We need a replacement cooling module for our large laptop family: one unit that takes the heat off the CPU and the GPU and uses a single fan to blow it out of the case. Repair shops will fit it, about 200,000 a year. It's a middle-priced part, so cost matters, but not at the expense of cooling. The CPU gives off 45 W and the GPU 25 W.

The laptop is fixed. Look from the lid side with the exhaust edge towards you, and measure from the left end of the 85 mm exhaust slot. The CPU's centre is 61.3 mm to the left and 163 mm in, the GPU's 50.3 mm to the left and 93 mm in. The CPU's face is 4 mm higher. The CPU has four M2 threaded posts on a 46 x 40 mm rectangle, their tops 1.8 mm below its face. The GPU has two, 25.5 mm right and 35.8 mm further in from its centre and the same point opposite, 1.5 mm below its face. The lid closes 10.7 mm above the GPU's face, and nothing may reach more than 6 mm below that face. Stay within 195 mm along the exhaust edge and 205 mm in from it. For the fan there's a case screw (3 mm hole) 1.0 mm left and 59.2 mm in, and a locating pin (2.4 mm hole) 0.4 mm right and 52.8 mm in. The fan header is three-way, 1.25 mm pitch, with 5 V, ground and a speed signal, and gives 0.6 A at most.

Each chip wants 20 to 50 N on it, however hard the fitter tightens, and no small parts may drop into the laptop. Keep it under 230 g. The fan has to run in any attitude, start every time, survive being jammed and restart when it's freed. Hot air mustn't leak back into the case. Some of the laptop's own cables run round the fan and need holding.

---

**Getting 70 W to the edge**

The chips sit well away from the exhaust. From the CPU's centre to the nearest end of the slot's heat exchanger is about 133 mm in a straight line. A solid copper bar of 52 mm² section would need 45 W x 0.133 m / (390 W/mK x 52 mm²), about 300 K, to carry the CPU's heat that far. So the heat travels in heat pipes: 6 mm copper tubes with a sintered wick and water, flattened to 7.4 x 3.5 mm. I don't want much more than 25 W in a pipe this flat, so the CPU gets two (22.5 W each) and the GPU one.

The pipes lie in three rows, 8 mm apart, in a step in the top of the fins. The simplest route gives the GPU, which is nearer, the row next to the fan. But that row gets the coolest air, and I want it for the CPU. So the GPU pipe starts 4 mm lower, as its chip does, passes under the CPU pair with 0.5 mm between them, and rises to the last row. The tightest bend has a centre-line radius of 43 mm, far above the three tube diameters (18 mm) that bending asks for. Pipes come formed, charged and tested from a pipe maker.

The fins are 66 strips of 0.2 mm aluminium at 1.3 mm pitch, 84.7 mm in all, to suit the 85 mm slot. Each side of a fin is about 530 mm², so the stack has 0.07 m². At an assumed 40 W/m²K, 70 W needs the fins about 25 K above the air. Stamped flanges set the pitch, close the channels and lock the fins together. Nickel plating lets solder wet the aluminium.

**Pressing on the chips without trusting the fitter**

Each chip gets a 1.5 mm copper plate soldered under its pipes. Screwing the plates straight down would make the load depend on torque. Instead, spring arms staked to the plates carry shoulder screws. The shoulders stop on the posts, so the arms' travel sets the load: 1 mm on the CPU, 1.5 mm on the GPU.

The CPU has four short arms of 0.45 mm full-hard 301 stainless, 5 mm wide. Each overhangs 11 mm from where it leaves the plate and is held 5.25 mm behind that. Its stiffness is 3 x 190,000 x 0.038 / (11² x 16.25) = 11 N/mm, or 44 N for four arms. The tips sit to one side of the strip and twist it, which lowers this; I estimate 37 N. The GPU has only two posts, further out, so it gets two longer arms of 0.7 mm strip. Clamped at the step, 20.5 mm from the screw, each gives 3 x 190,000 x 0.1715 / 20.5³ x 1.5 mm = 17 N. I estimate 33 N for the pair. In 0.45 mm strip they would give about 9 N, which is too little.

An E-clip in each shoulder keeps the screw in its arm. The loose screws can rise 1.95 mm on the CPU and 1.7 mm on the GPU. They need 1.5 and 1.0 mm to stand on their posts, so the plates lie on the chips before any thread starts.

**A flat fan that blows sideways**

An axial fan would blow at the lid and need a duct to turn the air. A radial blower turns it in the rotor. Carrying away 70 W with a 20 K rise takes 70 / (1.2 x 1005 x 20), or about 3 litres a second. The impeller is 57 mm across with 13 backward-swept blades. It draws through an oval inlet of 43 x 53 mm in the cover and through three openings, about 700 mm² together, in the floor. The blades clear the cover by 0.8 mm, the floor by 0.9 mm, the lead's raised channel by 0.6 mm and the scroll's tongue by about 2.8 mm. The air channel widens from 3 mm at the tongue to about 11 mm where the outlet begins.

Scroll and impeller are moulded in glass-filled PBT, which suits the volume and asks for draft and even walls. The scroll carries the case lug, a hook for the fan's lead and four hooks for the laptop's cables. The cover is 0.5 mm steel, tinned because it is soldered to the pipes. The blower hangs under it on four screws, so it can be taken off.

**A motor that never parks on its dead point**

A single-phase motor needs only four coils and a simple bridge, but with an even air gap its rotor settles where the coils give no torque. I taper the gap under each pole shoe from 1.0 to 0.34 mm, which parks the rotor about 10 degrees past that point. The wide end costs some torque. Six 0.5 mm laminations make the stator. A four-pole ring magnet turns round it, glued into a drawn steel yoke that is moulded into the hub.

The winding is 10.5 ohm, so even a stalled rotor draws no more than 5 / 10.5 = 0.48 A through it. That is 2.4 W in 0.7 g of copper, which would heat it by over 8 K a second at first. The driver must therefore cut the current within about a second of a jam, then retry about every half second.

The 2 mm shaft runs in an oil-filled bronze sleeve, cheaper than two ball bearings. A closed brass tube holds the sleeve and keeps the oil in. The magnet's middle sits 0.85 mm above the stator's, so it should hold the shaft's tip on its thrust pad in any attitude. A slit washer in a neck of the shaft stops the rotor from lifting out.

**Putting it together**

The springs are staked to the plates first. Fins, pipes, plates and cover are then soldered in one fixture with low-melting tin-bismuth paste. For the blower, thrust pad, washer and sleeve go into the moulded-in tube. The wound stator, already soldered to its board, is glued on round the tube, and the lead is soldered through a window in the floor. The magnet is glued into the yoke and the rotor balanced before its shaft is pushed home. The blower goes against the fins and is screwed under the cover. Tape, foam, mounting screws, clips and thermal pads come last.

**Against the brief**

- Plan: met, about 174 x 186 mm over spring tips and pipe ends, of 195 x 205 mm.
- Height: met as drawn. The lowest tape is 4.9 mm below the GPU's face, of 6 mm allowed. The lid squeezes the 1.5 mm foam to 1.0 mm, and the cover screws' heads stay 0.2 mm below the lid. A 1 mm rubber pad on the cover just touches it, with no room to spare, so the stack's tolerances must still be summed.
- Posts, case screw and pin: met in plan, within 0.1 mm.
- Slot: met, with the fin stack 0.3 mm shorter than its 85 mm.
- Header: not shown. The plug has three ways at 1.25 mm, but the buyer must name the header's make, pin order and place.
- Mass: met at 200 g against 230 g, of which the pipes are 68 g.
- Heat, 45 and 25 W: to be tested. The lid leaves about 150 mm² round the cover's inlet, where half the air would need 10 m/s. Whether the lid has vents there is a question for the buyer.
- Chip load: to be tested; estimated 37 and 33 N. The thermal pads thin as they melt, which could take up to 0.2 mm of travel and leave about 30 and 29 N.
- Load independent of torque: met, by the shoulders.
- No small parts to drop: missed, by one screw. The module's own parts are held and its mounting screws are captive, but the laptop's case screw is still loose. Before release, the scroll's lug must get a captive screw of the same thread to replace it, which the model lacks. The brief gives only the 3 mm hole, so the buyer has to name the thread, the screw's length and the height of the boss it enters. Then a way to hold it in the 1.6 mm lug has to be worked out, with its head within the 1.5 mm between lug and lid.
- Current: met, 0.48 A at most through the winding at 5 V, which leaves the driver 0.12 A of the 0.6 A.
- Any attitude: to be tested. I estimate a magnet pull of 0.27 N, about twice the rotor's weight.
- Starting, jamming and restarting: to be tested.
- Hot air leaking back: to be tested. Foam seals against the lid, and tape closes the joint under the fins. A seal from fins to case, below and at the ends, isn't in the model yet.
- Cables: four hooks, with gaps of about 1.6 to 3.4 mm. Whether they fit is open until the cables' sizes are known.
- Volume: helped by stamping, moulding and bought parts, but cycle times and cavities aren't worked out. Cost: not costed.

Some weak spots remain. The CPU's travel must stay under 1.3 mm, or the load nears 50 N. The GPU springs are highly stressed, about 710 MPa at the step and more at local peaks, which have to be calculated and held against the strip's yield. The driver is built of separate gates and transistors, which takes more parts than a single fan chip, and their pinning and ratings need checking against data sheets. The pipes fill the top 3.5 mm of the fins' inlet side, so the air enters below them.

design.py (build123d, millimetres) builds the pieces and their assembly, and ends with product, the parts list, where each made piece names the folder of its shop programs. Its other words: bodies: what moves as one, the first standing still; joins: how the copies of a body hold; joints: a tree, each at 0 in the pose drawn; flexible: thin and springy; stops: copies that meet at the end of a range; cables: drawn only; order: each copy with the way it comes from, and how far; show: about six seconds of the product at work; stands: false if it is held, hung or bolted down; mounted: what a wall, door or bench holds; set: formed after fitting; slack: loose by nature, but captive; hosted: borne by the machine named in part_of; part_of: the larger machine; in_place: wound, tied or threaded where it sits; limbs: a latch, tab or flap that bends as part of its piece; yearly: how many are made in a year; spec: the ratings, loads, sizes and flows of such a product.

FILE: design.py
"""Laptop cooling module: two chip plates, three heat pipes, a fin stack and a 5 V blower. The rotor's axis is upright."""
from itertools import pairwise
from math import cos, degrees, pi, radians, sin, tan

from build123d import *


TOP = 14  # top of the scroll and the pipes
COVER_T = 0.5
COVER_TOP = TOP + COVER_T
DRAFT = 1
UP = (Align.CENTER, Align.CENTER, Align.MIN)
DOWN = (Align.CENTER, Align.CENTER, Align.MAX)

# Heat pipes
PIPE_W, PIPE_H, PIPE_PITCH = 7.4, 3.5, 7.7
PIPE_Z = TOP - PIPE_H / 2
PIPE_ROW, ROW_PITCH = -54.5, 8  # three rows on the fins
PIPE_END = 58.5  # where the far ends start to narrow
NOSE_L, NOSE_D = 7.5, 2.2
CPU_BEND, GPU_BEND = 57, 43
GPU_DROP, RAMP_ANGLE = 4, 35  # the GPU pipe passes below the pair and rises in the last of its bend

# Fin stack
FIN_T, FIN_PITCH, FIN_COUNT = 0.2, 1.3, 66
FIN_LENGTH = (FIN_COUNT - 1) * FIN_PITCH + FIN_T
LEFT, OUTLET_Y = -19.7, -50.5
RIGHT = LEFT + FIN_LENGTH
STEP_Y, FIN_NOSE_Y, FIN_FOOT_Y = -74.5, -91.5, -96
FIN_OUTLINE = [(OUTLET_Y, 0), (OUTLET_Y, TOP - PIPE_H), (STEP_Y, TOP - PIPE_H), (STEP_Y, COVER_TOP), (FIN_NOSE_Y, COVER_TOP), (FIN_FOOT_Y, 0)]  # flush with the cover
FIN_FLANGES = [((FIN_FOOT_Y + 0.5, 0), (OUTLET_Y, 0)), ((STEP_Y, TOP - PIPE_H), (OUTLET_Y, TOP - PIPE_H)), ((FIN_NOSE_Y, COVER_TOP), (STEP_Y, COVER_TOP))]

# Chip plates and their springs
PLATE_T, PLATE_R = 1.5, 1
CPU_AT, CPU_PLATE = (-81, 67, TOP - PIPE_H), (34, 29)
GPU_AT, GPU_PLATE = (-70, -3, TOP - PIPE_H - GPU_DROP), (30, 39)
BOSS_D, BOSS_H, RIVET_HOLE, RIVET_HEAD, DIMPLE_D, DIMPLE_H = 2.2, 0.9, 2.3, 2.7, 2, 1
CPU_SPRING_T, CPU_SPRING_W, CPU_SCREW, CPU_JOGGLE_Y = 0.45, 5, (23, 20), 9
GPU_SPRING_T, GPU_SPRING_W, GPU_TAIL_Y, GPU_KNEE_Y = 0.7, 6, -5, 18.5
GPU_ARM_ANGLE, GPU_ARM_L, GPU_JOGGLE_Y = 38, 22, 1.5
CPU_SPRING_X, GPU_SPRING_X = (CPU_PLATE[0] - CPU_SPRING_W) / 2, (GPU_PLATE[0] - GPU_SPRING_W) / 2
CPU_RIVETS = [(CPU_SPRING_X, y) for y in (-3.75, 3.75)]
GPU_RIVETS = [(GPU_SPRING_X, 1.5 + 5.75 * i) for i in range(3)]
GPU_ARM = Location((GPU_SPRING_X, GPU_KNEE_Y, 0), -GPU_ARM_ANGLE)
JOGGLE_ANGLE, JOGGLE_R, JOGGLE_FLAT = 35, 4, 1.2  # radius and flat in thicknesses
CPU_TRAVEL, GPU_TRAVEL = 1, 1.5  # of the tips, until the screws' shoulders seat on the main board's posts
CPU_FLEX, GPU_FLEX = round(degrees(CPU_TRAVEL / (CPU_SCREW[1] - CPU_JOGGLE_Y)), 1), round(degrees(GPU_TRAVEL / (GPU_ARM_L - GPU_JOGGLE_Y)), 1)
SHOULDER_D, SHOULDER_L, THREAD_L, TIP_HOLE = 3, 4, 2.5, 3.4  # M2 x 0.4; the tips are free to tilt on the shoulders
GROOVE_D, GROOVE_TOP, E_CLIP_D, E_CLIP_T = 1.9, 2.4, 4.5, 0.5  # DIN 6799; the loose screws rise far enough for the plates to lie on the chips
PASTE = (16, 16, 0.2)

# Scroll and cover; corners are (x, y, radius)
WALL = 1.6
MOTOR = Pos(-0.5, 2)  # the axis of rotor and inlet
VOLUTE = [(RIGHT, OUTLET_Y), (24.5, 51.3, 35), (-15.5, 51.3, 28), (-39.3, 13, 42)]  # the mouth butts on the fins
SPIRAL = [VOLUTE[0], (*VOLUTE[1][:2], 37), (-43.7, 26.3, 36.5)]  # the air channel widens steadily from 3 mm at the tongue to the outlet
TONGUE = [(-28.2, -21, 33), (-9.5, -30.5, 1), (LEFT, OUTLET_Y)]
INLET, INLET_ANGLE = (43, 53), 7  # an oval that lies along the housing
COVER_FRONT = STEP_Y + 0.3
COVER_LEFT = [(-26, -27.5, 20), (-15, -37, 1.5), (LEFT, -49, 2), (LEFT, COVER_FRONT, 0.5), (RIGHT, COVER_FRONT, 0.5)]
COVER_SCREWS = [(-32.3, 24.7), (27.8, 38.2), (61, -37.3), (-23.1, -29.3)]
EAR_D = 5.6
SCREW_HOLE, COVER_SCREW_L, POST_D, PILOT_D, PILOT_DEPTH = 2.3, 5, 4.6, 1.6, 6.2
LUG = [(-29, -13), (-24.2, -33), (-23.6, -39, 3), (-21.8, -41.5), (-21.6, -45.5, 3), (-18.4, -49.6), (-5, -29)]  # runs into the wall all along
LUG_HOLES = [(-20.7, -36.8, 3), (-19.3, -43.2, 2.4)]  # chassis screw and locating pin
EAR_AT, EAR_R = (35.6, 22.2), 3.5
HOOKS = [(-34.5, 1.3, 185, 10, 3.2), (-16.4, 45.8, 126, 5.3, 2.8), (-2.3, 51.2, 94, 4.6, 3), (42.3, 6.7, 22, 9.5, 4), (52.3, -18.5, 22, 11.5, 4.6)]  # x, y, facing, length, reach
HOOK_LIP, HOOK_DEPTH = 1.2, 4.4
VENT_R, STRUT_W, LEAD_ANGLE = (13, 21), 6, 187  # air openings in the floor
CHANNEL, CHANNEL_ROOF, WINDOW, WINDOW_R = (3.2, 1), 1.9, (5.6, 6), 9.2  # the lead's way under the floor
SEAT_D, SEAT_TOP, RIB_D, RIB_ANGLE, POCKET_D = 9.4, 2.8, 1.4, 135, 2.6  # the rib keys the board; the pockets clear its pins
FOAM_T, FOAM_FRONT = 1.5, -90  # the laptop's case squeezes the foam down to the rubber pad
LABEL, LABEL_AT = (60, 14, 0.1), (16.6, -34)
PAD, PAD_AT = (8.5, 11, 1), (-29.5, 5.4)
TAPE_T, JOINT_TAPE_W, LEAD_TAPE_L, TAPE_LAND = 0.1, 8, 21, 1.2  # on the underside

# Impeller
HUB_D, HUB_FOOT, HUB_TOP, HUB_EDGE = 24.4, 4.2, 13.4, 1.6
BLADES, BLADE_T, BLADE_FOOT, BLADE_TOP, BLADE_ROOT_TOP = 13, 1, 2.5, 13.2, 10
BLADE_ARC = [(11.6, 0), (21, 27), (28, 40)]  # radius, angle
BLADE_RAMP = (19, 24)  # where the blades rise to their full height
WEB_R, WEB_Z, WEB_T = 23, 6, 1  # the web between the two inlets
MARK_D, MARK_DEPTH, MARK_R, CAVITY_MARKS = 2.8, 0.3, 4.8, [(4, 7), (4, -7)]
HUB_BOSS_FOOT, HUB_BOSS_D = 9.8, 5

# Motor and bearing
YOKE_D, YOKE_T, YOKE_TOP, YOKE_R, YOKE_HOLE = 22, 0.6, 12.3, 1.2, 6.4
PEGS, PEG_D, PEG_R, COLLAR_D, COLLAR_T = 3, 2, 6.5, 8, 0.6  # the hub's plastic runs through the yoke
MAGNET_ID, MAGNET_PLAY = 18, 0.05
MAGNET_H = YOKE_TOP - YOKE_T - YOKE_R - HUB_FOOT  # glued in flush with the yoke's rim, up to its corner
SHAFT_D, SHAFT_TOP, NECK_D, NECK_Z, KNURL_Z = 2, 12.6, 1.5, (2.1, 3.2), 10.2
TUBE_D, TUBE_NECK_D, TUBE_TOP, TUBE_FLOOR, WELL_D, LEDGE_D, LEDGE_Z = 7.4, 6.6, 9, 0.8, 3, 4.2, 2.6
KEY_D, KEY_Z, TUBE_CHAMFER = 6.6, (1, 2), 0.2
SLEEVE_D, SLEEVE_H, SLEEVE_GRIP, SLEEVE_CHAMFER, SHAFT_PLAY, SHAFT_TIP_R = 5, 6, 0.02, 0.2, 0.03, 0.65
SLEEVE_Z = TUBE_TOP - SLEEVE_H  # pressed in flush with the tube's mouth, onto a shoulder
NECK_CONE = (SHAFT_D - SHAFT_PLAY - NECK_D) / 2  # at 45 degrees; it spreads the retainer when the rotor is pulled off
THRUST_T, CLIP_D, CLIP_T, CLIP_HOLE, CLIP_SLIT = 0.3, 3.8, 0.25, 1.8, 0.1
POLES, STATOR_D, SHOE_ID, CORE_D, TOOTH_W, SLOT_W, SHOE_SKEW = 4, 16.7, 14.6, 9, 2.4, 1.2, 0.5
SHEETS, SHEET_T, STATOR_Z = 6, 0.5, 5  # the stack lies low in the magnet, which so holds the shaft on its pad with over twice the rotor's weight
STACK = SHEETS * SHEET_T
LOCK_D, LOCK_H, LOCK_R, LOCK_GRIP = 1, 0.25, 4.6, 0.02  # half-sheared pegs that lock the sheets together
LINER_T, LINER_PLAY, COIL_BUILD, FOOT_W = 0.6, 0.05, 1.4, 1.5
LINER_W, FLANGE_H = TOOTH_W + 2 * (LINER_PLAY + LINER_T), LINER_T + COIL_BUILD
COIL_R = (CORE_D / 2 + LINER_PLAY + LINER_T, SHOE_ID / 2 - LINER_PLAY - LINER_T)
PIN_D, PIN_L, PIN_R, PIN_DEPTH, PIN_GRIP, PIN_BOSS_D, PIN_HOLE = 0.6, 3.2, 7.6, 1.4, 0.05, 1.8, 0.8
PINS = [(PIN_R, 0), (0, -PIN_R)]  # under neighbouring teeth, so the board fits one way only
BOARD_D, BOARD_HOLE, BOARD_T, BOARD_Z = 24, 9.8, 0.8, WALL + 0.1
NOTCH_D = RIB_D + BOARD_HOLE - SEAT_D
HALL_R, HALL_ANGLE = 9.2, -45 + 2  # under the magnet, 2 degrees ahead of the slot between the pins
LEAD_D, LEAD_PAD_R, LEAD_PAD_PITCH = 0.9, 8.7, 1.7
GRIP, GRIP_AT = (1.5, 3.2, 4), Location((*HOOKS[0][:2], TOP - HOOK_LIP), HOOKS[0][2]) * Pos(1.25, -2.8, -1.6) * Rot(90, 0, 0)

# Plug
PLUG, PLUG_PITCH, PLUG_AT = (4, 5.5, 3.2), 1.25, Location((-54.8, 24.5, 10.8), -10)  # three-way wire-to-board plug of 1.25 mm pitch


def polar(r, angle):
    return r * cos(radians(angle)), r * sin(radians(angle))


def rounded(corners):
    """A face through corners (x, y) or (x, y, radius)."""
    with BuildSketch() as face:
        Polygon(*[c[:2] for c in corners], align=None)
        for x, y, *radius in corners:
            if radius:
                fillet(face.vertices().sort_by_distance((x, y, 0))[0], radius[0])
    return face.sketch


def ring(outer, inner, height):
    with BuildPart() as part:
        Cylinder(outer / 2, height, align=UP)
        Hole(inner / 2)
    return part.part


def pad(length, width, height, radius=0.5):
    with BuildPart() as part:
        with BuildSketch():
            RectangleRounded(length, width, radius)
        extrude(amount=height)
    return part.part


def across(point, heading):
    """The upright plane across a pipe that runs at this heading."""
    return Plane(point, x_dir=(*polar(1, heading + 90), 0), z_dir=(*polar(1, heading), 0))


def pipe_nose(plane):
    """A necked and welded pipe end."""
    with BuildPart() as part:
        with BuildSketch(plane):
            SlotOverall(PIPE_W, PIPE_H)
        with BuildSketch(plane.offset(NOSE_L - 1.5)):
            SlotOverall(NOSE_D + 0.4, NOSE_D)
        loft()
        with BuildSketch(plane.offset(NOSE_L - 1.5)):
            SlotOverall(NOSE_D + 0.4, NOSE_D)
        extrude(amount=2.5)
        fillet(part.faces().sort_by(Axis(plane.origin, plane.z_dir))[-1].edges(), 0.9)
    return part.part


def make_cpu_pipe(row):
    """Row 0 is the inner pipe, row 1 the outer."""
    side = (0.5 - row) * PIPE_PITCH
    x, y, start = CPU_AT[0] + side, PIPE_ROW - row * ROW_PITCH, CPU_AT[1] + CPU_PLATE[1] / 2
    with BuildPart() as part:
        with BuildLine(Plane.XY.offset(PIPE_Z)):
            FilletPolyline((x, start), (x, y), (PIPE_END, y), radius=CPU_BEND - side)
        with BuildSketch(across((x, start, PIPE_Z), -90)):
            SlotOverall(PIPE_W, PIPE_H)
        sweep()
        add(pipe_nose(across((x, start, PIPE_Z), 90)))
        add(pipe_nose(across((PIPE_END, y, PIPE_Z), 0)))
    return part.part


def make_gpu_pipe():
    """Starts low, crosses under the CPU pipes, and rises to the third row."""
    x, y, low = GPU_AT[0], PIPE_ROW - 2 * ROW_PITCH, PIPE_Z - GPU_DROP
    start, centre = GPU_AT[1] + GPU_PLATE[1] / 2, Vector(x + GPU_BEND, y + GPU_BEND)
    arc = GPU_BEND * radians(RAMP_ANGLE)
    ramp, stations = arc + LEFT - centre.X, 10
    with BuildPart() as part:
        with BuildLine(Plane.XY.offset(low)):
            Line((x, start), (x, centre.Y))
            RadiusArc((x, centre.Y), tuple(centre + polar(GPU_BEND, -90 - RAMP_ANGLE))[:2], -GPU_BEND)
        with BuildSketch(across((x, start, low), -90)):
            SlotOverall(PIPE_W, PIPE_H)
        sweep()
        for i in range(stations + 1):
            run = ramp * i / stations - arc
            heading = min(run, 0) / arc * RAMP_ANGLE
            rise = GPU_DROP * (1 - cos(pi * i / stations)) / 2
            with BuildSketch(across(centre + polar(GPU_BEND, heading - 90) + (max(run, 0), 0, low + rise), heading)):
                SlotOverall(PIPE_W, PIPE_H)
        loft()
        with BuildSketch(across((LEFT, y, PIPE_Z), 0)):
            SlotOverall(PIPE_W, PIPE_H)
        extrude(amount=PIPE_END - LEFT)
        add(pipe_nose(across((x, start, low), 90)))
        add(pipe_nose(across((PIPE_END, y, PIPE_Z), 0)))
    return part.part


def make_fin_stack():
    """Zipper fins, stacked along z; each flange reaches the next fin."""
    with BuildPart() as part:
        with BuildSketch(*[Plane.XY.offset(i * FIN_PITCH) for i in range(FIN_COUNT)]):
            Polygon(*FIN_OUTLINE, align=None)
        extrude(amount=FIN_T, dir=(0, 0, 1))
        with BuildSketch():
            for (a, height), (b, _) in FIN_FLANGES:
                with Locations(((a + b) / 2, max(height - FIN_T / 2, FIN_T / 2))):
                    Rectangle(b - a, FIN_T)
        extrude(amount=FIN_LENGTH)
    return part.part


def both_sides(points):
    return points + [(-x, -y) for x, y in points]


def chip_plate(size, rivets, spring_t, staked):
    """A copper plate below z = 0, with half-sheared bosses that are staked over the springs."""
    spare = BOSS_D**2 * BOSS_H - RIVET_HOLE**2 * spring_t + DIMPLE_D**2 * DIMPLE_H / 3
    head_top = spring_t + spare / RIVET_HEAD**2
    with BuildPart() as part:
        with BuildSketch():
            RectangleRounded(*size, PLATE_R)
        extrude(amount=-PLATE_T)
        with Locations(*both_sides(rivets)):
            with Locations((0, 0, -PLATE_T)):
                Cylinder(BOSS_D / 2, BOSS_H, align=UP, mode=Mode.SUBTRACT)
            if staked:
                Cylinder(RIVET_HOLE / 2, spring_t, align=UP)
                with Locations((0, 0, head_top)):
                    Cylinder(RIVET_HEAD / 2, head_top - spring_t, align=DOWN)
                    Cone(0.1, DIMPLE_D / 2, DIMPLE_H, align=DOWN, mode=Mode.SUBTRACT)
            else:
                Cylinder(BOSS_D / 2, BOSS_H, align=UP)
    return part.part


def make_cpu_plate(staked=True):
    return chip_plate(CPU_PLATE, CPU_RIVETS, CPU_SPRING_T, staked)


def make_gpu_plate(staked=True):
    return chip_plate(GPU_PLATE, GPU_RIVETS, GPU_SPRING_T, staked)


def joggle_size(t):
    """Run and rise of the step in a spring arm."""
    a, sweep_r = radians(JOGGLE_ANGLE), (2 * JOGGLE_R + 1) * t
    return sweep_r * sin(a) + JOGGLE_FLAT * t * cos(a), sweep_r * (1 - cos(a)) + JOGGLE_FLAT * t * sin(a)


def joggled_strip(t, start, reach=40):
    """A wide strip that steps up at y = start."""
    run, rise = joggle_size(t)
    r, half = JOGGLE_R * t, tan(radians(JOGGLE_ANGLE / 2))
    underside = [(-reach, 0), (start + (r + t) * half, 0, r + t), (start + run - r * half, rise, r), (reach, rise)]
    top = [(reach, rise + t), (start + run - (r + t) * half, rise + t, r + t), (start + r * half, t, r), (-reach, t)]
    with BuildPart() as part:
        with BuildSketch(Plane.YZ):
            add(rounded(underside + top))
        extrude(amount=reach, both=True)
    return part.part


def cpu_spring_plan(longer=0):
    """Seen from above; the flat blank is longer by what the steps take."""
    half = CPU_SPRING_W / 2
    x, (tip_x, tip_y) = CPU_SPRING_X, (CPU_SCREW[0], CPU_SCREW[1] + longer)
    with BuildSketch() as plan:
        add(rounded([(x - half, 0), (x + half, 0), (x + half, tip_y - half, 1.5), (tip_x, tip_y - half), (tip_x, tip_y + half), (x + half, tip_y + half, 3), (x - half, tip_y - 3, 3)]))
        with Locations((tip_x, tip_y)):
            Circle(half)
            Circle(TIP_HOLE / 2, mode=Mode.SUBTRACT)
        mirror(about=Plane.XZ)
        with Locations(*CPU_RIVETS):
            Circle(RIVET_HOLE / 2, mode=Mode.SUBTRACT)
    return plan.sketch


def make_cpu_spring():
    with BuildPart() as part:
        extrude(cpu_spring_plan(), amount=3, dir=(0, 0, 1))
        add(joggled_strip(CPU_SPRING_T, CPU_JOGGLE_Y), mode=Mode.INTERSECT)
        split(bisect_by=Plane.XZ, keep=Keep.BOTTOM)
        mirror(about=Plane.XZ)
    return part.part


def gpu_spring_plan(longer=0):
    half, x = GPU_SPRING_W / 2, GPU_SPRING_X
    mitre, length = half * tan(radians(GPU_ARM_ANGLE / 2)), GPU_ARM_L + longer
    right, tip, left = [tuple((GPU_ARM * Pos(side, length)).position)[:2] for side in (half, 0, -half)]
    with BuildSketch() as plan:
        add(rounded([(x - half, GPU_TAIL_Y, 0.5), (x + half, GPU_TAIL_Y, 0.5), (x + half, GPU_KNEE_Y - mitre, 1), right, left, (x - half, GPU_KNEE_Y + mitre, 1)]))
        with Locations(tip):
            Circle(half)
            Circle(TIP_HOLE / 2, mode=Mode.SUBTRACT)
        with Locations(*GPU_RIVETS):
            Circle(RIVET_HOLE / 2, mode=Mode.SUBTRACT)
    return plan.sketch


def make_gpu_spring():
    """The knee is its origin, and the arm runs along y."""
    with BuildPart() as part:
        extrude(GPU_ARM.inverse() * gpu_spring_plan(), amount=3, dir=(0, 0, 1))
        add(joggled_strip(GPU_SPRING_T, GPU_JOGGLE_Y), mode=Mode.INTERSECT)
    return part.part


def make_cover():
    """Soldered on the three pipes; the scroll hangs from its four ears."""
    with BuildPart() as part:
        with BuildSketch() as plan:
            add(rounded(VOLUTE + COVER_LEFT))
            with Locations(*COVER_SCREWS):
                Circle(EAR_D / 2)
            fillet([v for v in plan.vertices() for at in COVER_SCREWS if abs((Vector(v) - at).length - EAR_D / 2) < 0.01 and abs(v.Y - at[1]) > 0.01], 1.5)
            with Locations(*COVER_SCREWS):
                Circle(SCREW_HOLE / 2, mode=Mode.SUBTRACT)
            with Locations(MOTOR):
                Ellipse(INLET[0] / 2, INLET[1] / 2, rotation=INLET_ANGLE, mode=Mode.SUBTRACT)
        extrude(amount=COVER_T)
    return part.part


def tub(plan, floor, radius):
    """A plan that runs down from the rim with draft, rounded at its floor but for the outlet."""
    with BuildPart() as part:
        extrude(Pos(0, 0, TOP) * plan, amount=TOP - floor, dir=(0, 0, -1), taper=DRAFT)
        fillet(part.edges().group_by(Axis.Z)[0].filter_by(lambda edge: edge.center().Y > OUTLET_Y + 1), radius)
    return part.part


def nose_plan():
    """The sector between the two far screws, where the housing runs on beyond the spiral."""
    left, right = map(Vector, COVER_SCREWS[:2])
    with BuildSketch() as plan:
        add(rounded(VOLUTE + TONGUE))
        Polygon((0, 0), 2 * right, 2 * (left + right), 2 * left, align=None, mode=Mode.INTERSECT)
    return plan.sketch


def scroll_room():
    """The air space inside the spiral, run on past the outlet, and the pockets that core out the nose and clear the motor's pins."""
    with BuildSketch() as air:
        add(rounded(SPIRAL + TONGUE + [(LEFT, OUTLET_Y - 8), (RIGHT, OUTLET_Y - 8)]))
        offset(amount=-WALL, kind=Kind.INTERSECTION)
    with BuildSketch() as pocket:
        add(nose_plan())
        offset(amount=-WALL, kind=Kind.INTERSECTION)
        add(rounded(SPIRAL + TONGUE), mode=Mode.SUBTRACT)
        offset(amount=-WALL / 2)  # in and out again, which rounds its tips
        offset(amount=WALL / 2)
    with BuildPart() as part:
        add([tub(air.sketch, WALL, WALL / 2), tub(pocket.sketch, WALL, WALL / 4)])
        with Locations(*[(*at, WALL) for at in COVER_SCREWS[:3]]):
            Cone(POST_D / 2 + (TOP - WALL) * tan(radians(DRAFT)), POST_D / 2, TOP - WALL, align=UP, mode=Mode.SUBTRACT)
        with Locations(*[MOTOR * Pos(*at, WALL) for at in PINS]):
            Cylinder(POCKET_D / 2, WALL / 2, align=DOWN)
    return part.part

def make_scroll():
    """Floor, wall and motor seat in one moulding; the outlet faces -y."""
    slope = tan(radians(DRAFT))
    with BuildPart() as part:
        add([tub(rounded(SPIRAL + TONGUE), 0, WALL), tub(nose_plan(), 0, WALL)])
        with Locations(*COVER_SCREWS):
            Cone(POST_D / 2 - TOP * slope, POST_D / 2, TOP, align=UP)
        with BuildSketch(Plane.XY.offset(TOP)):
            SlotCenterPoint(Vector(COVER_SCREWS[3]) * 0.92, COVER_SCREWS[3], WALL)  # ties the free post to the wall
        extrude(amount=-TOP, taper=DRAFT)
        # mounting lug and rest ear
        with BuildSketch(Plane.XY.offset(TOP)):
            add(rounded(LUG))
            for x, y, d in LUG_HOLES:
                with Locations((x, y)):
                    Circle(d / 2, mode=Mode.SUBTRACT)
            with Locations(EAR_AT):
                Circle(EAR_R)
        extrude(amount=-WALL)
        # hooks: the first holds the lead, the others the laptop's own cables
        for x, y, facing, length, reach in HOOKS:
            with BuildSketch(Plane(Location((x, y, TOP), facing))):
                with Locations(((reach - 1) / 2, 0)):
                    Rectangle(reach + 1, length)
            extrude(amount=-HOOK_LIP, taper=DRAFT)
            with BuildSketch(Plane(Location((x, y, TOP), facing))):
                with Locations((reach - HOOK_LIP / 2, 0)):
                    Rectangle(HOOK_LIP, length)
            extrude(amount=-HOOK_DEPTH, taper=DRAFT)
        add(scroll_room(), mode=Mode.SUBTRACT)
        # pilot holes, and cores under them
        with Locations(*COVER_SCREWS):
            Cylinder(PILOT_D / 2, TOP - PILOT_DEPTH - WALL, align=UP, mode=Mode.SUBTRACT)
            with Locations((0, 0, TOP)):
                Cylinder(PILOT_D / 2, PILOT_DEPTH, align=DOWN, mode=Mode.SUBTRACT)
        # motor seat on three struts
        with BuildSketch(Plane(MOTOR)) as vents:
            Circle(VENT_R[1])
            Circle(VENT_R[0], mode=Mode.SUBTRACT)
            with PolarLocations(VENT_R[0], 3, LEAD_ANGLE):
                Rectangle(2 * VENT_R[0], STRUT_W, mode=Mode.SUBTRACT)
            fillet(vents.vertices(), 1.5)
            with PolarLocations(WINDOW_R, 1, LEAD_ANGLE):
                RectangleRounded(*WINDOW, 1)
        extrude(amount=WALL, mode=Mode.SUBTRACT)
        with Locations(MOTOR):
            Cone(SEAT_D / 2, SEAT_D / 2 - SEAT_TOP * slope, SEAT_TOP, align=UP)
            with PolarLocations(SEAT_D / 2, 1, RIB_ANGLE):
                Cylinder(RIB_D / 2, SEAT_TOP, align=UP)
            with PolarLocations(HUB_D / 2, 1, LEAD_ANGLE):
                Box(20, STRUT_W - 1, CHANNEL_ROOF, align=(Align.MIN, Align.CENTER, Align.MIN))
            with PolarLocations(WINDOW_R, 1, LEAD_ANGLE):
                Box(30, *CHANNEL, align=(Align.MIN, Align.CENTER, Align.MIN), mode=Mode.SUBTRACT)
            add(make_bearing_tube(bored=False), mode=Mode.SUBTRACT)
    return part.part


def make_bearing_tube(bored=True):
    """Moulded into the floor by its groove and knurl; the closed end keeps the oil in."""
    with BuildPart() as part:
        Cylinder(TUBE_D / 2, STATOR_Z, align=UP)
        Cylinder(TUBE_NECK_D / 2, TUBE_TOP, align=UP)
        chamfer(part.edges().sort_by(Axis.Z)[-1], TUBE_CHAMFER)
        with Locations((0, 0, KEY_Z[0])):
            add(ring(TUBE_D + 1, KEY_D, KEY_Z[1] - KEY_Z[0]), mode=Mode.SUBTRACT)
        if bored:
            with Locations((0, 0, TUBE_TOP)):
                CounterBoreHole(WELL_D / 2, SLEEVE_D / 2, SLEEVE_H, TUBE_TOP - TUBE_FLOOR)
                Hole(LEDGE_D / 2, TUBE_TOP - LEDGE_Z)  # the retainer lies loose under the sleeve
                Cone(SLEEVE_D / 2, SLEEVE_D / 2 + TUBE_CHAMFER, TUBE_CHAMFER, align=DOWN, mode=Mode.SUBTRACT)
    return part.part


def make_sleeve():
    with BuildPart() as part:
        add(ring(SLEEVE_D + SLEEVE_GRIP, SHAFT_D, SLEEVE_H))
        chamfer(part.edges().filter_by(GeomType.CIRCLE), SLEEVE_CHAMFER)
    return part.part


def make_retainer():
    """Slit, so that it spreads over the shaft's tip."""
    with BuildPart() as part:
        add(ring(CLIP_D, CLIP_HOLE, CLIP_T))
        Box(CLIP_D, CLIP_SLIT, CLIP_T, align=(Align.MIN, Align.CENTER, Align.MIN), mode=Mode.SUBTRACT)
    return part.part


def make_thrust_pad():
    with BuildPart() as part:
        Cylinder(WELL_D / 2 - 0.05, THRUST_T, align=UP)
    return part.part


def make_shaft():
    """Its tip runs on the thrust pad, the retainer lies in its neck, and its top is knurled for the hub."""
    r, foot = (SHAFT_D - SHAFT_PLAY) / 2, TUBE_FLOOR + THRUST_T
    with BuildPart() as part:
        with BuildSketch(Plane.XZ):
            add(rounded([(0, foot), (r, foot, SHAFT_TIP_R), (r, NECK_Z[0]), (NECK_D / 2, NECK_Z[0] + NECK_CONE), (NECK_D / 2, NECK_Z[1]), (r, NECK_Z[1]), (r, SHAFT_TOP, 0.2), (0, SHAFT_TOP)]))
        revolve(axis=Axis.Z)
    return part.part


def cup(d, radius, top):
    """A solid cup shape with a rounded top edge, standing on the hub's foot."""
    with BuildPart() as part:
        with Locations((0, 0, HUB_FOOT)):
            Cylinder(d / 2, top - HUB_FOOT, align=UP)
        fillet(part.edges().sort_by(Axis.Z)[-1], radius)
    return part.part


def make_yoke():
    with BuildPart() as part:
        add(cup(YOKE_D, YOKE_R + YOKE_T, YOKE_TOP))
        add(cup(YOKE_D - 2 * YOKE_T, YOKE_R, YOKE_TOP - YOKE_T), mode=Mode.SUBTRACT)
        Cylinder(YOKE_HOLE / 2, YOKE_TOP, align=UP, mode=Mode.SUBTRACT)
        with PolarLocations(PEG_R, PEGS):
            Cylinder(PEG_D / 2, YOKE_TOP, align=UP, mode=Mode.SUBTRACT)
    return part.part


def blade():
    """One backward-swept blade, drafted both ways from the web, and cut back under both inlets."""
    inner, outer = BLADE_RAMP
    with BuildPart() as part:
        with BuildSketch(Plane.XY.offset(WEB_Z)) as section:
            SlotArc(Edge.make_three_point_arc(*[polar(*p) for p in BLADE_ARC]), BLADE_T)
        extrude(amount=BLADE_TOP - WEB_Z, taper=0.6)
        extrude(section.sketch, amount=BLADE_FOOT - WEB_Z, taper=0.6)
        with BuildSketch(Plane.XZ.rotated((0, 0, BLADE_ARC[1][1]))):
            Polygon((0, BLADE_ROOT_TOP), (inner, BLADE_ROOT_TOP), (outer, TOP), (0, TOP), align=None)
            Polygon((0, HUB_FOOT + 0.3), (VENT_R[0] + 1, HUB_FOOT + 0.3), (VENT_R[1], 0), (0, 0), align=None)
        extrude(amount=HUB_D, both=True, mode=Mode.SUBTRACT)
    return part.part


def make_impeller():
    """Turns clockwise from above; moulded over shaft and yoke, and balanced with putty under the web once the magnet is in."""
    slope = tan(radians(DRAFT))
    with BuildPart() as part:
        with BuildSketch(Plane.XZ):
            r = HUB_D / 2
            add(rounded([(0, HUB_FOOT), (r - 0.05, HUB_FOOT), (r, WEB_Z), (WEB_R, WEB_Z), (WEB_R, WEB_Z + WEB_T), (r, WEB_Z + WEB_T, 0.5), (r - (HUB_TOP - WEB_Z) * slope, HUB_TOP, HUB_EDGE), (0, HUB_TOP)]))
        revolve(axis=Axis.Z)
        with PolarLocations(0, BLADES):
            add(blade())
        add(cup(YOKE_D, YOKE_R + YOKE_T, YOKE_TOP), mode=Mode.SUBTRACT)
        with Locations((0, 0, YOKE_TOP)):
            Cylinder(YOKE_HOLE / 2, YOKE_T, align=DOWN)
            with PolarLocations(PEG_R, PEGS):
                Cylinder(PEG_D / 2, YOKE_T, align=DOWN)
            with Locations((0, 0, -YOKE_T)):
                Cylinder(COLLAR_D / 2, COLLAR_T, align=DOWN)
            Cone(HUB_BOSS_D / 2 - 0.05, HUB_BOSS_D / 2, YOKE_TOP - HUB_BOSS_FOOT, align=DOWN)
        add(make_shaft(), mode=Mode.SUBTRACT)
        with Locations(*[(*at, HUB_TOP) for at in [polar(MARK_R, 90 * i) for i in range(4)] + CAVITY_MARKS]):
            Cylinder(MARK_D / 2, MARK_DEPTH, align=DOWN, mode=Mode.SUBTRACT)
    return part.part


def lamination_plan():
    """Each shoe's air gap narrows clockwise from 1 to 0.3, so the rotor parks 10 degrees past its dead point and starts that way."""
    with BuildSketch() as shoe:
        with Locations((0, -SHOE_SKEW)):
            Circle(STATOR_D / 2)
        Circle(SHOE_ID / 2, mode=Mode.SUBTRACT)
        with Locations((SLOT_W / 2**0.5, 0)):
            Polygon((0, 0), (STATOR_D, -STATOR_D), (STATOR_D, STATOR_D), align=None, mode=Mode.INTERSECT)
    with BuildSketch() as plan:
        Circle(CORE_D / 2)
        with PolarLocations(0, POLES):
            add(shoe.sketch)
            Rectangle((SHOE_ID + STATOR_D) / 4, TOOTH_W, align=(Align.MIN, Align.CENTER))
        fillet(plan.vertices(), SHEET_T / 2)
        Circle(TUBE_NECK_D / 2 + 0.05, mode=Mode.SUBTRACT)
    return plan.sketch


def make_lamination():
    with BuildPart() as part:
        extrude(lamination_plan(), amount=SHEET_T)
        with PolarLocations(LOCK_R, POLES):
            Cylinder(LOCK_D / 2, SHEET_T + LOCK_H, align=UP)
            Cylinder((LOCK_D - LOCK_GRIP) / 2, LOCK_H, align=UP, mode=Mode.SUBTRACT)
    return part.part


def peg_pockets():
    with BuildPart() as part:
        with PolarLocations(LOCK_R, POLES):
            Cylinder(LOCK_D / 2 + 0.15, LOCK_H + LINER_PLAY, align=UP)
    return part.part


def make_insulator(terminals=False):
    """Half a bobbin, on the stack at z = 0: it lines the slots, and flanges keep the coils on.
    The lower one has the terminals' sockets and stands on the board; only the upper one clears the stack's pegs."""
    inner, outer = COIL_R
    with BuildPart() as part:
        with BuildSketch() as flanges:
            Circle(outer + LINER_T)
            Circle(outer, mode=Mode.SUBTRACT)
            with PolarLocations(outer, POLES, 180 / POLES):
                Rectangle(3 * LINER_T, SLOT_W, mode=Mode.SUBTRACT)
            Circle(inner)
            Circle(inner - LINER_T, mode=Mode.SUBTRACT)
        extrude(amount=FLANGE_H)
        with BuildSketch() as bed:
            with PolarLocations(outer, POLES):
                Rectangle(outer, LINER_W)
            Circle(outer, mode=Mode.INTERSECT)
            Circle(inner, mode=Mode.SUBTRACT)
        extrude(amount=LINER_T)
        with BuildSketch():
            add([flanges.sketch, bed.sketch])
            add(offset(lamination_plan(), LINER_PLAY, mode=Mode.PRIVATE), mode=Mode.SUBTRACT)
        extrude(amount=STACK / 2 - LINER_PLAY, dir=(0, 0, -1))
        if terminals:
            with BuildSketch(Plane.XY.offset(FLANGE_H)):
                with PolarLocations(outer, POLES, 90 / POLES):
                    Rectangle(3 * LINER_T, FOOT_W)
                add(flanges.sketch, mode=Mode.INTERSECT)
            extrude(amount=STATOR_Z - FLANGE_H - BOARD_Z - BOARD_T)
            with Locations(*[(x, -y, FLANGE_H) for x, y in PINS]):
                Cylinder(PIN_BOSS_D / 2, FLANGE_H, align=DOWN)
                Hole((PIN_D - PIN_GRIP) / 2, PIN_DEPTH)
        else:
            add(peg_pockets(), mode=Mode.SUBTRACT)
    return part.part


def make_pin():
    with BuildPart() as part:
        Cylinder(PIN_D / 2, PIN_L, align=DOWN)
        chamfer(part.edges().filter_by(GeomType.CIRCLE), 0.1)
    return part.part


def make_winding():
    """Four coils in series, wound turn about, with their links; the two ends are wrapped on the pins."""
    height, wire, foot = STACK + 2 * LINER_T, 0.2, STATOR_Z - FLANGE_H
    middle = sum(COIL_R) / 2
    with BuildPart() as part:
        for pole in range(POLES):
            with BuildSketch(across((*polar(LINER_W, 90 * pole), STATOR_Z + STACK / 2), 90 * pole)):
                RectangleRounded(LINER_W + 2 * COIL_BUILD, height + 2 * COIL_BUILD, COIL_BUILD)
                Rectangle(LINER_W, height, mode=Mode.SUBTRACT)
            extrude(amount=COIL_R[1])
        add(ring(2 * COIL_R[1], 2 * COIL_R[0], TOP), mode=Mode.INTERSECT)
        with BuildSketch(Plane.XY.offset(foot - wire)):
            with BuildLine():
                CenterArc((0, 0), middle, 10, 250)
                for at in PINS:
                    Line(Vector(at) * middle / PIN_R, at)
            trace(line_width=wire)
            with Locations(*PINS):
                Circle(PIN_D / 2 + wire)
                Circle(PIN_D / 2, mode=Mode.SUBTRACT)
        extrude(amount=wire, dir=(0, 0, 1))
    return part.part


def make_board():
    """The stator's pins set its angle to the teeth, and the notch to the scroll."""
    with BuildPart() as part:
        add(ring(BOARD_D, BOARD_HOLE, BOARD_T))
        with PolarLocations(SEAT_D / 2, 1, RIB_ANGLE):
            Hole(NOTCH_D / 2)
        with Locations(*PINS):
            Hole(PIN_HOLE / 2)
    return part.part


def make_foam():
    """One sheet over the cover's lap and the fins."""
    return pad(FIN_LENGTH, OUTLET_Y - FOAM_FRONT, FOAM_T)


def make_label():
    return pad(*LABEL)


def make_pad():
    return pad(*PAD)


def make_joint_tape():
    """Seals the gap between the scroll's floor and the fins."""
    return pad(FIN_LENGTH - 4 * WALL, JOINT_TAPE_W, TAPE_T)


def make_lead_tape():
    """Covers the solder joints and keeps the lead in its channel."""
    with BuildPart() as part:
        with BuildSketch():
            RectangleRounded(WINDOW[0] + 2 * TAPE_LAND, WINDOW[1] + 2 * TAPE_LAND, 2)
            RectangleRounded(LEAD_TAPE_L, STRUT_W - 1, 0.5, align=(Align.MIN, Align.CENTER))
        extrude(amount=TAPE_T)
    return part.part


def make_lead_grip():
    """Glued to the three wires and into the hook; it keeps a pull off the solder joints."""
    with BuildPart() as part:
        with BuildSketch():
            RectangleRounded(*GRIP[:2], 0.5)
            SlotOverall(3 * LEAD_D, LEAD_D, rotation=90, mode=Mode.SUBTRACT)
        extrude(amount=GRIP[2] / 2, both=True)
    return part.part


def make_plug():
    """The wires enter at x = 0."""
    length, width, height = PLUG
    with BuildPart() as part:
        Box(length, width - 1.2, height, align=(Align.MAX, Align.CENTER, Align.CENTER))
        Box(1, width, height, align=(Align.MAX, Align.CENTER, Align.CENTER))
        with Locations((-length + 1.6, 0, height / 2)):
            with GridLocations(0, PLUG_PITCH, 1, 3):
                Box(1.8, 0.7, 0.8, mode=Mode.SUBTRACT)
        with Locations((-length, 0, 0)):
            with GridLocations(0, PLUG_PITCH, 1, 3):
                Box(4, 0.6, 0.8, mode=Mode.SUBTRACT)
    return part.part


def cross_screw(head_d, head_h, shank):
    """A screw with a cross recess; shank is its outline (r, z) from the tip up."""
    with BuildPart() as part:
        with BuildSketch(Plane.XZ):
            add(rounded([(0, shank[0][1]), *shank, (head_d / 2, 0), (head_d / 2, head_h, head_h / 2), (0, head_h)]))
        revolve(axis=Axis.Z)
        with BuildSketch(Plane.XZ, Plane.YZ):
            Polygon((-1.1, head_h), (-0.4, head_h - 1.1), (0.4, head_h - 1.1), (1.1, head_h), align=None)
        extrude(amount=0.25, both=True, mode=Mode.SUBTRACT)
    return part.part


def make_mounting_screw():
    r, tip, groove = SHOULDER_D / 2, -SHOULDER_L - THREAD_L, (-GROOVE_TOP - E_CLIP_T - 0.05, -GROOVE_TOP)
    return cross_screw(4.5, 1.4, [(0.75, tip), (1, tip + 0.25), (1, -SHOULDER_L), (r, -SHOULDER_L), (r, groove[0]), (GROOVE_D / 2, groove[0]), (GROOVE_D / 2, groove[1]), (r, groove[1]), (r, 0)])


def make_cover_screw():
    """Its head stays lower than the squeezed foam."""
    return cross_screw(3.8, 0.8, [(0.7, -COVER_SCREW_L), (1, 0.4 - COVER_SCREW_L), (1, 0)])


def make_e_clip():
    with BuildPart() as part:
        add(ring(E_CLIP_D, GROOVE_D, E_CLIP_T))
        Box(E_CLIP_D, 0.9 * GROOVE_D, E_CLIP_T, align=(Align.MIN, Align.CENTER, Align.MIN), mode=Mode.SUBTRACT)
    return part.part


HALF_TURNS = [Rot(0, 0, 0), Rot(0, 0, 180)]
TIPS = [*[Pos(CPU_AT) * turn * Pos(CPU_SCREW[0], side * CPU_SCREW[1], joggle_size(CPU_SPRING_T)[1] + CPU_SPRING_T) for turn in HALF_TURNS for side in (1, -1)],
        *[Pos(GPU_AT) * turn * GPU_ARM * Pos(0, GPU_ARM_L, joggle_size(GPU_SPRING_T)[1] + GPU_SPRING_T) for turn in HALF_TURNS]]

if __name__ == "__main__":
    cpu_spring, gpu_spring, lamination, pin = make_cpu_spring(), make_gpu_spring(), make_lamination(), make_pin()
    screw, cover_screw, e_clip, paste = make_mounting_screw(), make_cover_screw(), make_e_clip(), pad(*PASTE)
    assembly = Compound(children=[
        Plane.YZ.offset(LEFT).location * make_fin_stack(),  # Fin stack-1
        Location() * make_cpu_pipe(0),  # Inner CPU pipe-1
        Location() * make_cpu_pipe(1),  # Outer CPU pipe-1
        Location() * make_gpu_pipe(),  # GPU pipe-1
        Pos(CPU_AT) * make_cpu_plate(),  # CPU plate-1
        Pos(GPU_AT) * make_gpu_plate(),  # GPU plate-1
        *[Pos(CPU_AT) * turn * cpu_spring for turn in HALF_TURNS],  # CPU spring
        *[Pos(GPU_AT) * turn * GPU_ARM * gpu_spring for turn in HALF_TURNS],  # GPU spring
        *[tip * screw for tip in TIPS],  # Mounting screw
        *[tip * Pos(0, 0, -GROOVE_TOP - E_CLIP_T) * e_clip for tip in TIPS],  # Screw retainer
        *[Pos(at) * Pos(0, 0, -PLATE_T - PASTE[2]) * paste for at in (CPU_AT, GPU_AT)],  # Thermal pad
        Pos(0, 0, TOP) * make_cover(),  # Cover-1
        *[Pos(*at, COVER_TOP) * cover_screw for at in COVER_SCREWS],  # Cover screw
        Pos((LEFT + RIGHT) / 2, (OUTLET_Y + FOAM_FRONT) / 2, COVER_TOP) * make_foam(),  # Foam-1
        Pos(*LABEL_AT, COVER_TOP) * make_label(),  # Label-1
        Pos(*PAD_AT, COVER_TOP) * make_pad(),  # Rubber pad-1
        Location() * make_scroll(),  # Scroll-1
        MOTOR * make_bearing_tube(),  # Bearing tube-1
        MOTOR * Pos(0, 0, TUBE_FLOOR) * make_thrust_pad(),  # Thrust pad-1
        MOTOR * Pos(0, 0, LEDGE_Z) * make_retainer(),  # Shaft retainer-1
        MOTOR * Pos(0, 0, SLEEVE_Z) * make_sleeve(),  # Sleeve bearing-1
        MOTOR * Pos(0, 0, BOARD_Z) * make_board(),  # Driver board-1
        *[MOTOR * Pos(0, 0, STATOR_Z + i * SHEET_T) * lamination for i in range(SHEETS)],  # Lamination
        MOTOR * Pos(0, 0, STATOR_Z) * Rot(180, 0, 0) * make_insulator(terminals=True),  # Terminal insulator-1
        MOTOR * Pos(0, 0, STATOR_Z + STACK) * make_insulator(),  # Insulator-1
        *[MOTOR * Pos(*at, STATOR_Z - FLANGE_H + PIN_DEPTH) * pin for at in PINS],  # Terminal pin
        MOTOR * make_winding(),  # Winding-1
        MOTOR * make_impeller(),  # Impeller-1
        MOTOR * make_shaft(),  # Shaft-1
        MOTOR * make_yoke(),  # Yoke-1
        MOTOR * Pos(0, 0, HUB_FOOT) * ring(YOKE_D - 2 * YOKE_T - MAGNET_PLAY, MAGNET_ID, MAGNET_H),  # Ring magnet-1
        Pos((LEFT + RIGHT) / 2, OUTLET_Y, -TAPE_T) * make_joint_tape(),  # Joint tape-1
        MOTOR * Rot(0, 0, LEAD_ANGLE) * Pos(WINDOW_R, 0, -TAPE_T) * make_lead_tape(),  # Lead tape-1
        GRIP_AT * make_lead_grip(),  # Lead grip-1
        PLUG_AT * make_plug(),  # Plug-1
    ])


def copies(name, count):
    return [f"{name}-{i + 1}" for i in range(count)]


def put(names, way, travel=20):
    return {"put": names if isinstance(names, list) else [names], "from": [0, 0, way], "travel": travel}


def lead(i, colour):
    """One wire: soldered to its pad under the board, then along the channel, up through the hook, to the plug."""
    def under(r, side, z):
        return list((MOTOR * Rot(0, 0, LEAD_ANGLE) * Pos(r, side, z)).position)
    out = [*polar(1, LEAD_ANGLE), 0]
    gripped = [(list((GRIP_AT * Pos(0, i * LEAD_D, end * GRIP[2] / 2)).position), list(Plane(GRIP_AT).z_dir)) for end in (-1, 1)]
    entry, inward = list((PLUG_AT * Pos(0, -i * PLUG_PITCH, 0)).position), [*polar(-1, PLUG_AT.orientation.Z), 0]
    way = [(under(LEAD_PAD_R, i * LEAD_PAD_PITCH, BOARD_Z - LEAD_D / 2), out), (under(14, i, LEAD_D / 2 + 0.05), out), (under(32.8, i, LEAD_D / 2 + 0.05), out),
           (under(34.4, i, 4), [0, 0, 1]), (under(34.5, i, 8), [0, 0, 1]), *gripped,
           ([-42.5 - 0.7 * i, 17.7 - 0.5 * i, 11 + 0.5 * i], [-0.5, 0.85, 0])]
    return {"d": LEAD_D, "finish": colour, "through": [["frame", *step] for step in way] + [["plug", entry, inward]]}


def arm(number, spring, place, x, root, flex):
    """The part of a spring beyond y = root, which its screw draws down."""
    side = 1 if root > 0 else -1
    return {"name": f"arm {number}", "of": spring, "box": [[x - 15, min(root, side * 30), -1], [x + 15, max(root, side * 30), 3]], "at": list((place * Pos(x, root)).position),
            "axis": list(Plane(place).x_dir * -side), "range": [0, flex]}


FLOATS = {n: GROOVE_TOP - t for n, t in enumerate([CPU_SPRING_T] * 4 + [GPU_SPRING_T] * 2, 1)}  # how far each loose screw rises in its arm
CPU_PIPES = ["Inner CPU pipe-1", "Outer CPU pipe-1"]
product = {
    "name": "Laptop cooling module",
    "yearly": 200000,
    "pieces": {
        "Fin stack": {"folder": "fin_stack", "material": "aluminium 1050-H14", "finish": "dark nickel"},
        "Inner CPU pipe": {"bought": "heat pipe 6 x 266, flattened to 3.5", "material": "copper", "finish": "copper", "grams": 24},
        "Outer CPU pipe": {"bought": "heat pipe 6 x 279, flattened to 3.5", "material": "copper", "finish": "copper", "grams": 25},
        "GPU pipe": {"bought": "heat pipe 6 x 214, flattened to 3.5", "material": "copper", "finish": "copper", "grams": 19},
        "CPU plate": {"folder": "cpu_plate", "material": "copper", "finish": "copper", "set": True},
        "GPU plate": {"folder": "gpu_plate", "material": "copper", "finish": "copper", "set": True},
        "CPU spring": {"folder": "cpu_spring", "material": "stainless spring steel 301", "finish": "stainless steel", "flexible": True},  # both springs of full-hard strip
        "GPU spring": {"folder": "gpu_spring", "material": "stainless spring steel 301", "finish": "stainless steel", "flexible": True},
        "Mounting screw": {"bought": "captive shoulder screw M2, shoulder 3 x 4, with locking patch", "material": "steel", "finish": "nickel", "grams": 0.35, "hosted": True,
                           "threads": [{"male": True, "d": 2, "pitch": 0.4, "from": [0, 0, -SHOULDER_L], "to": [0, 0, -SHOULDER_L - THREAD_L]}]},
        "Screw retainer": {"bought": "DIN6799 1.9", "finish": "stainless steel"},
        "Thermal pad": {"bought": "phase-change thermal pad 16 x 16 x 0.2", "material": "silicone", "finish": "grey plastic", "grams": 0.1},
        "Cover": {"folder": "cover", "material": "steel DC01", "finish": "tin"},
        "Cover screw": {"bought": "wafer-head thread-forming screw for plastics 2 x 5", "material": "steel", "finish": "blackened steel", "grams": 0.15,
                        "threads": [{"male": True, "d": 2, "pitch": -0.7, "from": [0, 0, 0], "to": [0, 0, -COVER_SCREW_L]}]},
        "Foam": {"folder": "foam", "material": "foam", "finish": "#1f1e19 foam"},
        "Label": {"folder": "label", "material": "PET", "finish": "white plastic"},
        "Rubber pad": {"folder": "rubber_pad", "material": "rubber CR", "finish": "black rubber"},
        "Scroll": {"folder": "scroll", "material": "PBT-GF30 V0", "finish": "black plastic"},
        "Bearing tube": {"folder": "bearing_tube", "material": "brass C360", "finish": "brass"},
        "Thrust pad": {"folder": "thrust_pad", "material": "PET", "finish": "white plastic"},
        "Shaft retainer": {"bought": "slit retaining washer 1.8 x 3.8 x 0.25", "material": "PA6", "finish": "black plastic", "grams": 0.01, "flexible": True},
        "Sleeve bearing": {"bought": "sintered bronze bush 2 x 5 x 6, sized and oil-impregnated", "material": "sintered bronze", "finish": "bronze", "grams": 0.65},
        "Driver board": {"folder": "driver_board", "material": "FR4", "finish": "green plastic"},
        "Lamination": {"folder": "lamination", "material": "electrical steel M400-50A", "finish": "steel"},  # the strip comes with its insulating film
        "Insulator": {"folder": "insulator", "material": "PA6", "finish": "white plastic"},
        "Terminal insulator": {"folder": "terminal_insulator", "material": "PA6", "finish": "white plastic"},
        "Terminal pin": {"bought": "tinned brass bobbin pin 0.6 x 3.2", "material": "brass", "finish": "tin", "grams": 0.01},
        "Winding": {"bought": "enamelled copper wire 0.12, 4 x 85 turns, 10.5 ohm", "material": "copper", "finish": "copper", "grams": 0.7},
        "Impeller": {"folder": "impeller", "material": "PBT-GF30 V0", "finish": "#1c1c20 plastic"},
        "Shaft": {"folder": "shaft", "material": "stainless steel 420", "finish": "stainless steel"},
        "Yoke": {"folder": "yoke", "material": "steel DC01", "finish": "zinc steel"},
        "Ring magnet": {"bought": "bonded ferrite ring magnet 20.75 x 18 x 6.3, 4 poles, 0.29 T", "material": "ferrite", "finish": "dark grey plastic", "grams": 2},
        "Joint tape": {"folder": "joint_tape", "material": "PET", "finish": "black plastic"},
        "Lead tape": {"folder": "lead_tape", "material": "PET", "finish": "black plastic"},
        "Lead grip": {"bought": "heat-shrink sleeve, 4 long", "material": "PVC", "finish": "black plastic", "grams": 0.01},
        "Plug": {"bought": "wire-to-board plug, 3 pins, 1.25 mm pitch, 5 V 1 A", "material": "PA6", "finish": "white plastic", "grams": 0.1},
    },
    "bodies": {"frame": [], "rotor": ["Impeller-1", "Shaft-1", "Yoke-1", "Ring magnet-1"], "plug": ["Plug-1"],
               **{f"screw {n}": [f"Mounting screw-{n}", f"Screw retainer-{n}"] for n in FLOATS}},
    "joins": [
        # tin-bismuth paste, reflowed in one fixture
        *[[pipe, other, "solder"] for pipe in CPU_PIPES for other in ("Fin stack-1", "CPU plate-1", "Cover-1")],
        *[["GPU pipe-1", other, "solder"] for other in ("Fin stack-1", "GPU plate-1", "Cover-1")],
        *[[f"{chip} plate-1", spring, "stake"] for chip in ("CPU", "GPU") for spring in copies(f"{chip} spring", 2)],
        *[[clip, screw, "snap"] for clip, screw in zip(copies("Screw retainer", 6), copies("Mounting screw", 6))],
        ["Thermal pad-1", "CPU plate-1", "glue"], ["Thermal pad-2", "GPU plate-1", "glue"],
        *[[piece, "Cover-1", "glue"] for piece in ("Foam-1", "Label-1", "Rubber pad-1")],
        *[[piece, "Fin stack-1", "glue"] for piece in ("Foam-1", "Joint tape-1")],
        *[[piece, "Scroll-1", "glue"] for piece in ("Joint tape-1", "Lead tape-1", "Lead grip-1")],
        ["Scroll-1", "Bearing tube-1", "overmould"], ["Sleeve bearing-1", "Bearing tube-1", "press"],
        ["Driver board-1", "Scroll-1", "glue"],
        *[[pin, other, how] for pin in copies("Terminal pin", 2) for other, how in (("Terminal insulator-1", "press"), ("Winding-1", "solder"), ("Driver board-1", "solder"))],
        *[[lower, upper, "press"] for lower, upper in pairwise(copies("Lamination", SHEETS))],
        *[[sheet, "Bearing tube-1", "glue"] for sheet in copies("Lamination", SHEETS)],
        *[["Winding-1", insulator, "tie"] for insulator in ("Terminal insulator-1", "Insulator-1")],
        ["Impeller-1", "Shaft-1", "overmould"], ["Impeller-1", "Yoke-1", "overmould"],
        ["Ring magnet-1", "Yoke-1", "glue"],  # toughened acrylic adhesive, cured before the rotor is balanced
    ],
    "joints": [{"name": "fan", "type": "hinge", "on": "frame", "moves": "rotor", "at": list((MOTOR * Pos(0, 0, WEB_Z)).position), "axis": [0, 0, -1]},
               *[{"name": f"float {n}", "type": "slide", "on": "frame", "moves": f"screw {n}", "at": list(TIPS[n - 1].position), "axis": [0, 0, 1], "range": [0, rise]} for n, rise in FLOATS.items()],
               {"name": "lead", "type": "ball", "on": "frame", "moves": "plug", "at": list(PLUG_AT.position), "axis": [1, 0, 0], "slack": True}],  # the plug goes wherever its wires reach
    # The springs stand free until the screws draw them down: about 37 N on the CPU and 33 N on the GPU.
    "limbs": [*[arm(2 * i + j + 1, f"CPU spring-{i + 1}", Pos(CPU_AT) * turn, CPU_SPRING_X, side * CPU_JOGGLE_Y, CPU_FLEX) for i, turn in enumerate(HALF_TURNS) for j, side in enumerate((1, -1))],
              *[arm(5 + i, f"GPU spring-{i + 1}", Pos(GPU_AT) * turn * GPU_ARM, 0, GPU_JOGGLE_Y, GPU_FLEX) for i, turn in enumerate(HALF_TURNS)]],
    "stops": [{"joint": f"float {n}", "at": at, "between": [f"{piece}-{n}", f"arm {n}"]} for n, rise in FLOATS.items() for at, piece in ((0, "Mounting screw"), (rise, "Screw retainer"))],
    "cables": [lead(-1, "black plastic"), lead(0, "#e0452c plastic"), lead(1, "#a3141e plastic")],  # ground, speed signal, +5 V
    "order": [
        {"group": "CPU mount", "steps": [{"put": ["CPU plate-1"]}, put(copies("CPU spring", 2), 1)]},
        {"group": "GPU mount", "steps": [{"put": ["GPU plate-1"]}, put(copies("GPU spring", 2), 1)]},
        {"group": "stack", "steps": [put(sheet, 1) for sheet in copies("Lamination", SHEETS)]},  # pressed together in the die
        # The pins are soldered from the board's back, before the stator goes into the scroll.
        {"group": "stator", "steps": [{"put": ["Terminal insulator-1"]}, put(copies("Terminal pin", 2), -1), put("@stack", 1), put("Insulator-1", 1),
                                      {"put": ["Winding-1"], "in_place": "wound"}, put("Driver board-1", -1)]},
        # Impeller and scroll are moulded round their inserts, not put on them
        {"group": "rotor", "steps": [{"put": ["Shaft-1", "Yoke-1"]}, put("Impeller-1", 1), put("Ring magnet-1", -1)]},
        {"group": "blower", "steps": [{"put": ["Bearing tube-1"]}, put("Scroll-1", -1), put("Thrust pad-1", 1), put("Shaft retainer-1", 1), put("Sleeve bearing-1", 1), put("@stator", 1),
                                      put("Lead tape-1", -1), put("Lead grip-1", -1), put("@rotor", 1)]},
        {"put": ["Fin stack-1"]}, put("GPU pipe-1", 1), put("@GPU mount", -1), *[put(pipe, 1) for pipe in CPU_PIPES], put("@CPU mount", -1), put("Cover-1", 1),
        put("@blower", -1), put(copies("Cover screw", 4), 1), put("Joint tape-1", -1),
        put("Plug-1", 1),  # it comes with the blower, on the lead, and is only laid here
        put("Foam-1", 1), put(["Label-1", "Rubber pad-1"], 1),
        put(copies("Mounting screw", 6), 1), *[{"put": [clip], "from": list(-Plane(tip).x_dir), "travel": 6} for clip, tip in zip(copies("Screw retainer", 6), TIPS)],
        put(copies("Thermal pad", 2), -1),
    ],
    "show": [{"move": {f"float {n}": rise for n, rise in FLOATS.items()}, "seconds": 0.5}, {"move": {f"float {n}": 0 for n in FLOATS}, "seconds": 0.5},
             {"move": {"fan": 180}, "seconds": 1}, {"move": {"fan": 1440}, "seconds": 4, "steady": True}],
    "stands": False,
    "mounted": copies("Mounting screw", 6) + ["Scroll-1"],  # the laptop's own screw and pin hold the scroll's lug
    "part_of": "laptop computer",
    "spec": {"volts": 5, "watts": 1.2, "grams": 200, "flows": [{"of": "air", "in": list((MOTOR * Pos(0, 16, TOP - 2)).position), "out": [(LEFT + RIGHT) / 2, FOAM_FRONT + 2, TOP / 2]}]},
}
